**Kick-off: four-way Claisen distillation adapter, 19/22**

Teaching and research laboratories run small distillations in flasks with a single neck. They need a dropping funnel, a condenser and a thermometer on that neck at once. We will offer them a four-way Claisen adapter, 2,000 a year.

**Fits**
- All joints are 19/22 to ASTM E676: 18.8 mm at the wide end, 22 mm long, taper 1:10 on the diameter. The flask neck is a socket; the fittings end in cones.
- Size 19 joint clips must hold every joint. Their makers publish no sizes; samples will be on your bench.
- A padded stand clamp closes on anything round from 15 to 30 mm.

**Use**
- All three fittings stand upright, parallel within 2 degrees. Their bodies are up to 40 mm across and 200 mm tall.
- Funnel drops, or an 8 mm stirrer shaft, go straight down into the flask.
- Splashes must have no straight path from the flask to the condenser.
- Users must see the liquid inside.
- Full vacuum; -80 to 200 C; solvents, hydrochloric acid and bleach; autoclave at 121 C.
- Fittings are seated with about 10 N. A careless hand pushes down with 40 N on any port, and nothing may break.

**Limits**
- Under 110 g, because it rides on small flasks.
- It packs in a box 150 x 150 x 40 mm inside.
- Works cost no more than 40 dollars.

**Maker**
A small laboratory-glass works. There is no money for moulds at this volume, and its benches bend tube no tighter than 1.5 times the outside diameter, measured on the centre line.

## Design

## What the brief comes down to

Three upright ports must share one flask neck and, unless a clamp helps, their whole load passes through it. The worst load is 40 N down on the port furthest from the axis. I hold tension in annealed glass to 7 MPa. Vacuum adds 0.1 MPa from outside. Heights below are from the tip of the bottom cone.

## Three ports over one neck

**1. All ports lie in one plane.** The middle port stands over the cone, with one port on each side. The alternative sets the side ports 120 degrees apart around the stem. Even at the closest spacing for 40 mm bodies, that layout is 20 mm deep between axes. With 28 mm sockets it needs 48 mm, and the box has 40. The flat layout is 28 mm deep.

**2. The side arms leave level and turn up through a quarter bend.** Arms rising at 45 degrees would drain better. But a 21 mm tube at 45 degrees needs a hole 30 mm long in the stem, against 21 mm for a level one, and it still needs a bend to bring the port upright. The level leg also stops splashes. The 11 mm neck bore runs straight for about 31 mm, so no straight path leaves it at more than about 20 degrees from upright. Such a path runs up to the middle port, or ends on the stem wall or the roof of the level leg, far short of a side socket. The price is a film of liquid left in the level leg, which the user tips out.

**3. The side axes stand 50 mm out.** This is the sum of 15 mm to the seal on the stem, 3.5 mm of straight tube and a 31.5 mm bend radius. Bodies of 40 mm then have 10 mm between them. The side rims stand 9.5 mm above the middle one.

## Glass and tube

**4. Borosilicate glass 3.3 throughout.** The contents must be visible, and solvents at 200 C rule out the common clear plastics. Soda-lime glass is cheaper but expands about 9 millionths per kelvin against 3.3, so the same temperature step stresses it nearly three times as much. One glass throughout also lets the pieces fuse without mismatch.

**5. The arms are 21 x 2 mm tube.** Their 17 mm bore just clears the 16.6 mm small end of the joint, so the seat runs out into the bore without a ledge. An 18 x 2 mm tube would bend tighter, but its 14 mm bore would leave a 1.3 mm ledge to catch liquid and stop the grinding wheel. A 3 mm wall on the same bore adds 9 g to each arm, which takes the adapter from 97 to 115 g and over the limit. The bend is 1.5 x 21 = 31.5 mm, the tightest the benches allow.

**6. The stem is 22 x 2.4 mm tube.** It is heavier than the arms because its own wall supplies the glass for two side lips. The lips stand only 4 mm proud, so that they finish 2 mm thick and match the arms. Their corners are blended at 2 mm outside and 4.4 mm inside, which keeps the wall even. About 14 mm of plain barrel below the lips is left for the clamp.

## The neck that carries it all

**7. The neck is 17 mm outside with an 11 mm bore.** A 40 N push at 50 mm gives 2,000 N mm. The section modulus is 398 mm³, so bending is 5.0 MPa; less 0.3 MPa of direct compression, that leaves 4.7 MPa of tension. A 14 x 2 mm neck would see 9.5 MPa. An 18 mm neck would leave a clip only 0.4 mm of ledge under the 18.8 mm cone; 17 mm leaves 0.9 mm, which is to be tried on the samples. The shoulder's root has a 4 mm radius to spread the bending. A 16 mm neck on the same bore would see 6.0 MPa, and an estimated 8 MPa at that root, above my 7; at 17 mm the root sees 8 x 4.7 / 6.0 = 6.3 MPa. That is only a tenth under my 7 and rests on an estimate, so the root's stress under the 40 N push is to be measured on the first necks.

## Four ground joints

**8. One socket serves all three ports.** One set of tools then makes all 6,000 a year, which helps to hold the 40 dollars. It is 27 mm long. The seat starts 5 mm above the seal, and a 0.6 mm lead-in opens the mouth to 20 mm. The wall behind the seat is 2.3 to 2.7 mm up to the bead. The bead is 28 mm across over a 23.5 mm cup, so a clip has a ledge of about 2.3 mm.

**9. The joints are ground last.** Hot work scatters by a percent or more, so only a ground face will fit other ware. Joints bought ready ground would have the sealing flame 4 or 5 mm from a finished face. We therefore tool our own, with 0.3 mm of grinding stock a side. There are no bought parts in the glass.

## Making the pieces

At 2,000 a year without moulds, this is flame and lathe work from drawn tube.

- **Stem:** neck the tube on the glass lathe, push it up 1.5 mm at the cross to gather glass, then blow out and blend the lips. This asks for low lips and round shoulders.
- **Arm, 2 off:** bend in a broad flame under light blowing. This asks for straight ends; one shape serves both sides.
- **Socket, 3 off:** tool the stem's own tube size over a mandrel; grind inside after sealing. The wheel needs run-out past both ends of the seat.
- **Cone:** tool heavy tube over a mandrel; grind the taper and the tip bevel after sealing. The narrower neck gives the wheel its run-out.

## Sealing order

1. Form and anneal the four joints; bend the arms.
2. Form the stem and, while it is still hot, seal the cone and middle socket to it on the lathe, which keeps them in line.
3. Seal a socket to each arm.
4. Seal both arms to the stem in a jig that holds the sockets upright and in one plane.
5. Anneal the whole at 560 C for 30 minutes and cool slowly.
6. Grind the four tapers, so that no flame follows on a finished face.
7. Check strain in polarised light, gauge the joints, leak-test, wash and pack with a PTFE sleeve for the cone.

## Check against the brief

| Target | Verdict |
|---|---|
| 19/22 joints | Met as drawn, with 0.5 to 0.6 mm of each 22 mm given to a bevel or lead-in; every joint is gauged after grinding |
| Size 19 clips | To be tested on the samples, at bead and shoulder, with the sleeve on the cone |
| Clamp, 15 to 30 mm | Met on diameter: 22 mm barrel; whether the jaws fit its 14 mm of height is to be tested |
| Upright within 2 degrees | To be tested; it rests on the jig |
| 40 mm bodies, 200 mm tall | To be tested with the jig: a lean of 2 degrees from the arm's seal uses about 9 mm of the 10 mm gap |
| 8 mm shaft straight through | Met as drawn: the 11 mm bore leaves 1.5 mm a side. A lean of 2 degrees at the middle socket's seal would shift the shaft 94 x 0.035 = 3.3 mm at the cone's tip, so the lathe must hold that seal to about 0.9 degrees, to be proved with an 8 mm rod |
| No straight splash path | Met at the side ports, where the condenser goes; foam carried over by vapour is to be tested |
| Liquid visible | Met in the clear stem and arms; the ground joints are matt |
| Full vacuum | To be tested: plain arm tube sees 0.1 x 10.5 / 2 = 0.5 MPa, the crossing more |
| -80 to 200 C, autoclave | To be tested with the users' grease, which gives out before the glass |
| Solvents, hydrochloric acid, bleach | Met by the glass; the grease is the user's choice |
| 40 N down on any port | To be tested: 4.7 MPa in the neck, and an estimated 6.3 MPa locally at the shoulder's root, only a tenth under my 7; the arm's root at the stem sees 40 x 39 / 519 = 3.0 MPa before its corner adds to it, so that peak is to be measured too |
| Under 110 g | Met: 97 g |
| Box 150 x 150 x 40 mm | Met: 128 x 130.5 x 28 mm |
| 40 dollars | Not costed, and the works must price it before release; served by one arm shape, one socket shape, shared tube and no moulds |

Weak spots, all still open:
- 40 N sideways at a side mouth puts over 10 MPa in the neck, so the arms must never be used as a wrench on a stuck cone. A snapped neck cuts the hand, so each adapter is to be packed with a PTFE sleeve, not in the model yet, which the user slips over the cone to keep it from sticking; its seal under vacuum is to be tested, and so is the clip's reach, as each 0.05 mm of sleeve wall lifts the cone 1 mm on the 1:10 taper. It also adds to the works cost.
- When seating a side fitting, the user should hold the other hand under that socket; a leaflet saying so has to be written.
- The seals are handwork, so their soundness rests on the strain check and the leak test, whose reject limits are to be agreed with the works.

design.py (build123d, millimetres) builds the pieces and their assembly, and ends with product, the parts list, where each made piece names the folder of its shop programs. Its other words: bodies: what moves as one, the first standing still; joins: how the copies of a body hold; order: each copy with the way it comes from, and how far; stands: false if it is held, hung or bolted down; mounted: what a wall, door or bench holds; carries: the load of its use; yearly: how many are made in a year; spec: the ratings, loads, sizes and flows of such a product.

FILE: design.py
from math import pi, radians, sin

from build123d import *


GLASS = "borosilicate glass 3.3"

# Standard taper joint 19/22, ASTM E676
JOINT_D = 18.8
JOINT_L = 22
TAPER = 1 / 10  # on the diameter
JOINT_SMALL_D = JOINT_D - TAPER * JOINT_L

# Layout, heights from the cone's tip
CROSS_Z = 67.5
MIDDLE_Z = 94  # seal under the middle socket
SIDE_Z = 103.5  # seals under the side sockets
SIDE_X = 50

# Cone
CONE_L = 26  # seal to the stem, above the shoulder's root
SHOULDER_Z, SHOULDER_R = 22.5, 0.8
SHANK_Z, SHANK_R = 24, 4
TIP_BEVEL = 0.5
NECK_D, NECK_WALL = 17, 3  # 4.7 MPa under a hard push on a side socket
CONE_BORE = NECK_D - 2 * NECK_WALL  # open right through

# Stem
STEM_D, STEM_WALL = 22, 2.4  # heavy enough to give the lips their wall
STEM_BORE = STEM_D - 2 * STEM_WALL
NECK_Z, NECK_R = 32.5, 5  # where the neck begins to widen
BELLY_Z, BELLY_R = 38.5, 13  # where it reaches the tube's size
BORE_LAG = 0.5  # the bore widens so much higher up, which keeps the wall even
LIP_X = 15  # seals between the side lips and the arms
RIPPLE_L, RIPPLE_H, RIPPLE_R = 1.6, 0.4, 1  # the swelling of each of these seams
BLEND_R = 2
TUCK_L, TUCK_R = 3, 14  # the top draws in to the socket's foot

# Arm
ARM_D, ARM_WALL = 21, 2
ARM_BORE = ARM_D - 2 * ARM_WALL
BEND_R = 1.5 * ARM_D  # the tightest bend of glass tube
ARM_REACH = SIDE_X - LIP_X
ARM_RISE = SIDE_Z - CROSS_Z

# Socket
SOCKET_L = 27
WAIST_D, WAIST_Z, WAIST_R = 20.5, 1, 3
CUP_D = 23.5  # under the bead, where a size 19 joint clip grips
CUP_R = 1.5
BEAD_D, BEAD_H, BEAD_R = 28, 6, 1
BEAD_SLOPE = 0.5  # of both its ledges, to free the roller
RIM_D, RIM_H, RIM_R, RIM_ROOT_R = 26, 1.5, 1, 0.5
LEAD_IN = 0.6
SEAT_TOP = SOCKET_L - LEAD_IN
SEAT_BOTTOM = SOCKET_L - JOINT_L  # the 19/22 seat runs out into the tube's bore
BEAD_TOP = SOCKET_L - RIM_H
BEAD_BOTTOM = BEAD_TOP - BEAD_H

# Half sections from the bottom up: (radius, height) or (radius, height, corner radius)
CONE_TAPER = [(JOINT_SMALL_D / 2 - TIP_BEVEL, 0), ((JOINT_SMALL_D + TAPER * TIP_BEVEL) / 2, TIP_BEVEL), (JOINT_D / 2, JOINT_L)]
CONE_SHOULDER = [(JOINT_D / 2, SHOULDER_Z, SHOULDER_R), (NECK_D / 2, SHANK_Z, SHANK_R), (NECK_D / 2, CONE_L)]
CONE_INSIDE = [(CONE_BORE / 2, 0), (CONE_BORE / 2, CONE_L)]
STEM_OUTSIDE = [(NECK_D / 2, CONE_L), (NECK_D / 2, NECK_Z, NECK_R), (STEM_D / 2, BELLY_Z, BELLY_R),
                (STEM_D / 2, MIDDLE_Z - TUCK_L, TUCK_R), (ARM_D / 2, MIDDLE_Z)]
STEM_INSIDE = [(CONE_BORE / 2, CONE_L), (CONE_BORE / 2, NECK_Z + BORE_LAG, NECK_R + NECK_WALL),
               (STEM_BORE / 2, BELLY_Z + BORE_LAG, BELLY_R - STEM_WALL),
               (STEM_BORE / 2, MIDDLE_Z - TUCK_L, TUCK_R), (ARM_BORE / 2, MIDDLE_Z)]
LIP_OUTSIDE = [(ARM_D / 2, 0), (ARM_D / 2, LIP_X - RIPPLE_L, RIPPLE_R),
               (ARM_D / 2 + RIPPLE_H, LIP_X - RIPPLE_L / 2, RIPPLE_R), (ARM_D / 2, LIP_X)]
SOCKET_OUTSIDE = [(ARM_D / 2, 0), (WAIST_D / 2, WAIST_Z, WAIST_R), (CUP_D / 2, BEAD_BOTTOM, CUP_R),
                  (BEAD_D / 2, BEAD_BOTTOM + BEAD_SLOPE, BEAD_R), (BEAD_D / 2, BEAD_TOP - BEAD_SLOPE, BEAD_R),
                  (RIM_D / 2, BEAD_TOP, RIM_ROOT_R), (RIM_D / 2, SOCKET_L, RIM_R)]
SOCKET_SEAT = [(JOINT_SMALL_D / 2, SEAT_BOTTOM), ((JOINT_D - TAPER * LEAD_IN) / 2, SEAT_TOP)]
SOCKET_INSIDE = [(ARM_BORE / 2, 0), *SOCKET_SEAT, (JOINT_D / 2 + LEAD_IN, SOCKET_L)]

# Ratings
GRAMS = 97
RANGE_C = [-80, 200]
VACUUM_BAR = -1

# Handling: (mm, N), or (degrees, N mm). A taper runs free until it wedges, and the hand sets the last push.
PUSH, HARD_PUSH = 10, 40
FRICTION, GREASE_MPA = 0.4, 0.003  # assumed for ground glass and its film of grease
GRIP_Z, BALANCE_Z = 49, 83
WEIGHT = round(GRAMS * 9.81 / 1000, 1)
JOINT_MEAN_D = (JOINT_D + JOINT_SMALL_D) / 2
WEDGE_FORCE = PUSH / (FRICTION + TAPER / 2)
DRAG = FRICTION * WEDGE_FORCE + GREASE_MPA * pi * JOINT_MEAN_D * JOINT_L
GRIP = [0, -STEM_D / 2, GRIP_Z]
MOUTHS = {"Socket-1": [0, 0, MIDDLE_Z + SEAT_TOP], "Socket-2": [SIDE_X, 0, SIDE_Z + SEAT_TOP], "Socket-3": [-SIDE_X, 0, SIDE_Z + SEAT_TOP]}
SEAT_FITTING = [[0, 0], [JOINT_L - 0.5, 0], [JOINT_L, PUSH]]
TWIST = [[angle, round(DRAG * JOINT_MEAN_D / 2)] for angle in (0, 90)]
PULL_FITTING = [[0, round(DRAG - WEDGE_FORCE * TAPER / 2)], [0.5, 0], [JOINT_L, 0]]
SEAT_ADAPTER = [[travel, force - WEIGHT] for travel, force in SEAT_FITTING]
PULL_ADAPTER = [[travel, force + WEIGHT] for travel, force in PULL_FITTING]
CLIP_ON = [[0, 0], [3, 15], [8, 0], [14, 0]]  # estimated for a size 19 acetal clip, whose ring spreads about 4 over the cup
TILT = [[angle, round(WEIGHT * (BALANCE_Z - GRIP_Z) * sin(radians(angle)))] for angle in range(0, 121, 30)]


def joint_act(what, copy, curve):
    """At a socket the adapter is held and the fitting moves; at the cone the adapter itself moves."""
    if copy in MOUTHS:
        place = {"mate": "NS 19/22 cone", "hold": copy, "at": MOUTHS[copy]}
    else:
        place = {"mate": "NS 19/22 socket", "grip": copy, "at": [0, 0, CONE_L]}
    return {"act": f"ground joint: {what}", **place, "by": ["taper friction", "grease"], "curve": curve, "source": "worked"}


def half_section(outside, inside):
    """The face between two outlines, upright in the XZ plane, with its corners rounded."""
    corners = outside + inside[::-1]
    with BuildSketch() as section:
        with BuildLine():
            Polyline([corner[:2] for corner in corners], close=True)
        make_face()
        for r, z, radius in (corner for corner in corners if len(corner) == 3):
            fillet(section.vertices().sort_by_distance((r, z, 0))[0], radius)
    return Plane.XZ * section.sketch


def make_stem():
    """Necked heavy tube with two low opposed lips, blown out of its wall, that take the arms."""
    axis = [(0, CONE_L), (0, MIDDLE_Z)]
    right, left = (Plane((0, 0, CROSS_Z), x_dir=(0, 0, 1), z_dir=(side, 0, 0)) for side in (1, -1))
    with BuildPart() as lip:
        revolve(half_section(LIP_OUTSIDE, [(0, 0), (0, LIP_X)]), Axis.Z)
    with BuildPart() as bores:
        revolve(half_section(STEM_INSIDE, axis), Axis.Z)
        with BuildSketch(right):
            Circle(ARM_BORE / 2)
        extrude(amount=LIP_X, both=True)
        fillet(bores.edges().filter_by(GeomType.BSPLINE), BLEND_R + STEM_WALL)
    with BuildPart() as stem:
        revolve(half_section(STEM_OUTSIDE, axis), Axis.Z)
        with Locations(right, left):
            add(lip.part)
        fillet(stem.edges().filter_by(GeomType.BSPLINE), BLEND_R)
        add(bores.part, mode=Mode.SUBTRACT)
    return stem.part


def make_arm():
    """Quarter bend; its origin is the middle of the end that meets the stem."""
    with BuildPart() as arm:
        with BuildLine(Plane.XZ):
            FilletPolyline((0, 0), (ARM_REACH, 0), (ARM_REACH, ARM_RISE), radius=BEND_R)
        with BuildSketch(Plane.YZ):
            Circle(ARM_D / 2)
            Circle(ARM_BORE / 2, mode=Mode.SUBTRACT)
        sweep()
    return arm.part


def make_socket():
    """Beaded 19/22 socket, ground inside."""
    with BuildPart() as socket:
        revolve(half_section(SOCKET_OUTSIDE, SOCKET_INSIDE), Axis.Z)
    return socket.part


def make_cone():
    """19/22 cone, ground outside, with a shoulder for a joint clip."""
    with BuildPart() as cone:
        revolve(half_section(CONE_TAPER + CONE_SHOULDER, CONE_INSIDE), Axis.Z)
    return cone.part


if __name__ == "__main__":
    stem, arm, socket, cone = make_stem(), make_arm(), make_socket(), make_cone()
    assembly = Compound(children=[
        Location((0, 0, 0)) * stem,  # Stem-1
        Location((0, 0, 0)) * cone,  # Cone-1
        Location((LIP_X, 0, CROSS_Z)) * arm,  # Arm-1
        Location((-LIP_X, 0, CROSS_Z), (0, 0, 180)) * arm,  # Arm-2
        Location((0, 0, MIDDLE_Z)) * socket,  # Socket-1
        Location((SIDE_X, 0, SIDE_Z)) * socket,  # Socket-2
        Location((-SIDE_X, 0, SIDE_Z)) * socket,  # Socket-3
    ])

product = {
    "name": "Four-way Claisen distillation adapter 19/22",
    "yearly": 2000,
    "pieces": {
        "Stem": {"folder": "stem", "material": GLASS, "finish": "clear"},
        "Arm": {"folder": "arm", "material": GLASS, "finish": "clear"},
        "Socket": {"folder": "socket", "material": GLASS, "finish": "frosted glass"},  # the ground seat shows matt through the whole cup
        "Cone": {"folder": "cone", "material": GLASS, "finish": "frosted glass"},  # the taper is matt and the shoulder clear
    },
    "bodies": {"adapter": ["Stem-1"]},
    # Butt seals in the flame, in a jig; the fused whole is then annealed, and its four tapers are ground last
    "joins": [["Cone-1", "Stem-1", "weld"], ["Socket-1", "Stem-1", "weld"],
              ["Arm-1", "Stem-1", "weld"], ["Socket-2", "Arm-1", "weld"],
              ["Arm-2", "Stem-1", "weld"], ["Socket-3", "Arm-2", "weld"]],
    "order": [
        {"put": ["Stem-1"]},
        {"put": ["Cone-1"], "from": [0, 0, -1], "travel": 30},
        {"put": ["Socket-1"], "from": [0, 0, 1], "travel": 30},
        {"group": "right", "steps": [{"put": ["Arm-1"]}, {"put": ["Socket-2"], "from": [0, 0, 1], "travel": 30}]},
        {"put": ["@right"], "from": [1, 0, 0], "travel": 30},
        {"group": "left", "steps": [{"put": ["Arm-2"]}, {"put": ["Socket-3"], "from": [0, 0, 1], "travel": 30}]},
        {"put": ["@left"], "from": [-1, 0, 0], "travel": 30},
    ],
    "stands": False,
    "mounted": ["Cone-1"],  # not fixed: it wedges in a clamped flask and lifts out, and a stand clamp steadies it
    "carries": [{"on": [copy], "newtons": PUSH} for copy in MOUTHS],  # a fitting being seated
    "spec": {
        "size": [2 * SIDE_X + BEAD_D, BEAD_D, SIDE_Z + SOCKET_L],
        "grams": GRAMS,
        "mates": [["Cone-1", "NS 19/22 cone"], *[[copy, "NS 19/22 socket"] for copy in MOUTHS]],
        "wetted": ["Stem-1", "Cone-1", "Arm-1", "Arm-2", *MOUTHS],
        "meets": ["water", "ethanol", "acetone", "dichloromethane", "hydrochloric acid", "bleach", "autoclave"],
        "range_c": RANGE_C,
        "celsius": RANGE_C,
        "bar": VACUUM_BAR,
        "loads": [{"on": "Socket-2", "newtons": HARD_PUSH, "way": [0, 0, -1], "at": MOUTHS["Socket-2"]}],
        "flows": [{"of": "solvent vapour", "bar": VACUUM_BAR, "in": [0, 0, 1], "out": mouth, "bore": 10} for mouth in MOUTHS.values()],
        "acts": [
            {"act": "lift", "grip": "Stem-1", "at": GRIP, "by": ["weight"], "curve": [[0, WEIGHT], [100, WEIGHT]], "source": "worked"},
            joint_act("seat the cone in the flask", "Stem-1", SEAT_ADAPTER),
            joint_act("seat the funnel in the middle socket", "Socket-1", SEAT_FITTING),
            joint_act("seat the condenser or a stopper in a side socket", "Socket-2", SEAT_FITTING),
            joint_act("twist a fitting to spread the grease", "Socket-2", TWIST),
            {"act": "spring clamp: push a joint clip on", "mate": "size 19 joint clip", "hold": "Socket-2",
             "at": [SIDE_X, -CUP_D / 2, SIDE_Z + BEAD_BOTTOM], "by": ["spreading of the clip"], "curve": CLIP_ON, "source": "worked"},
            joint_act("pull a fitting from its socket", "Socket-2", PULL_FITTING),
            joint_act("pull the cone from the flask", "Stem-1", PULL_ADAPTER),
            {"act": "tilt to drain", "grip": "Stem-1", "at": GRIP, "by": ["weight"], "curve": TILT, "source": "worked"},
        ],
    },
}
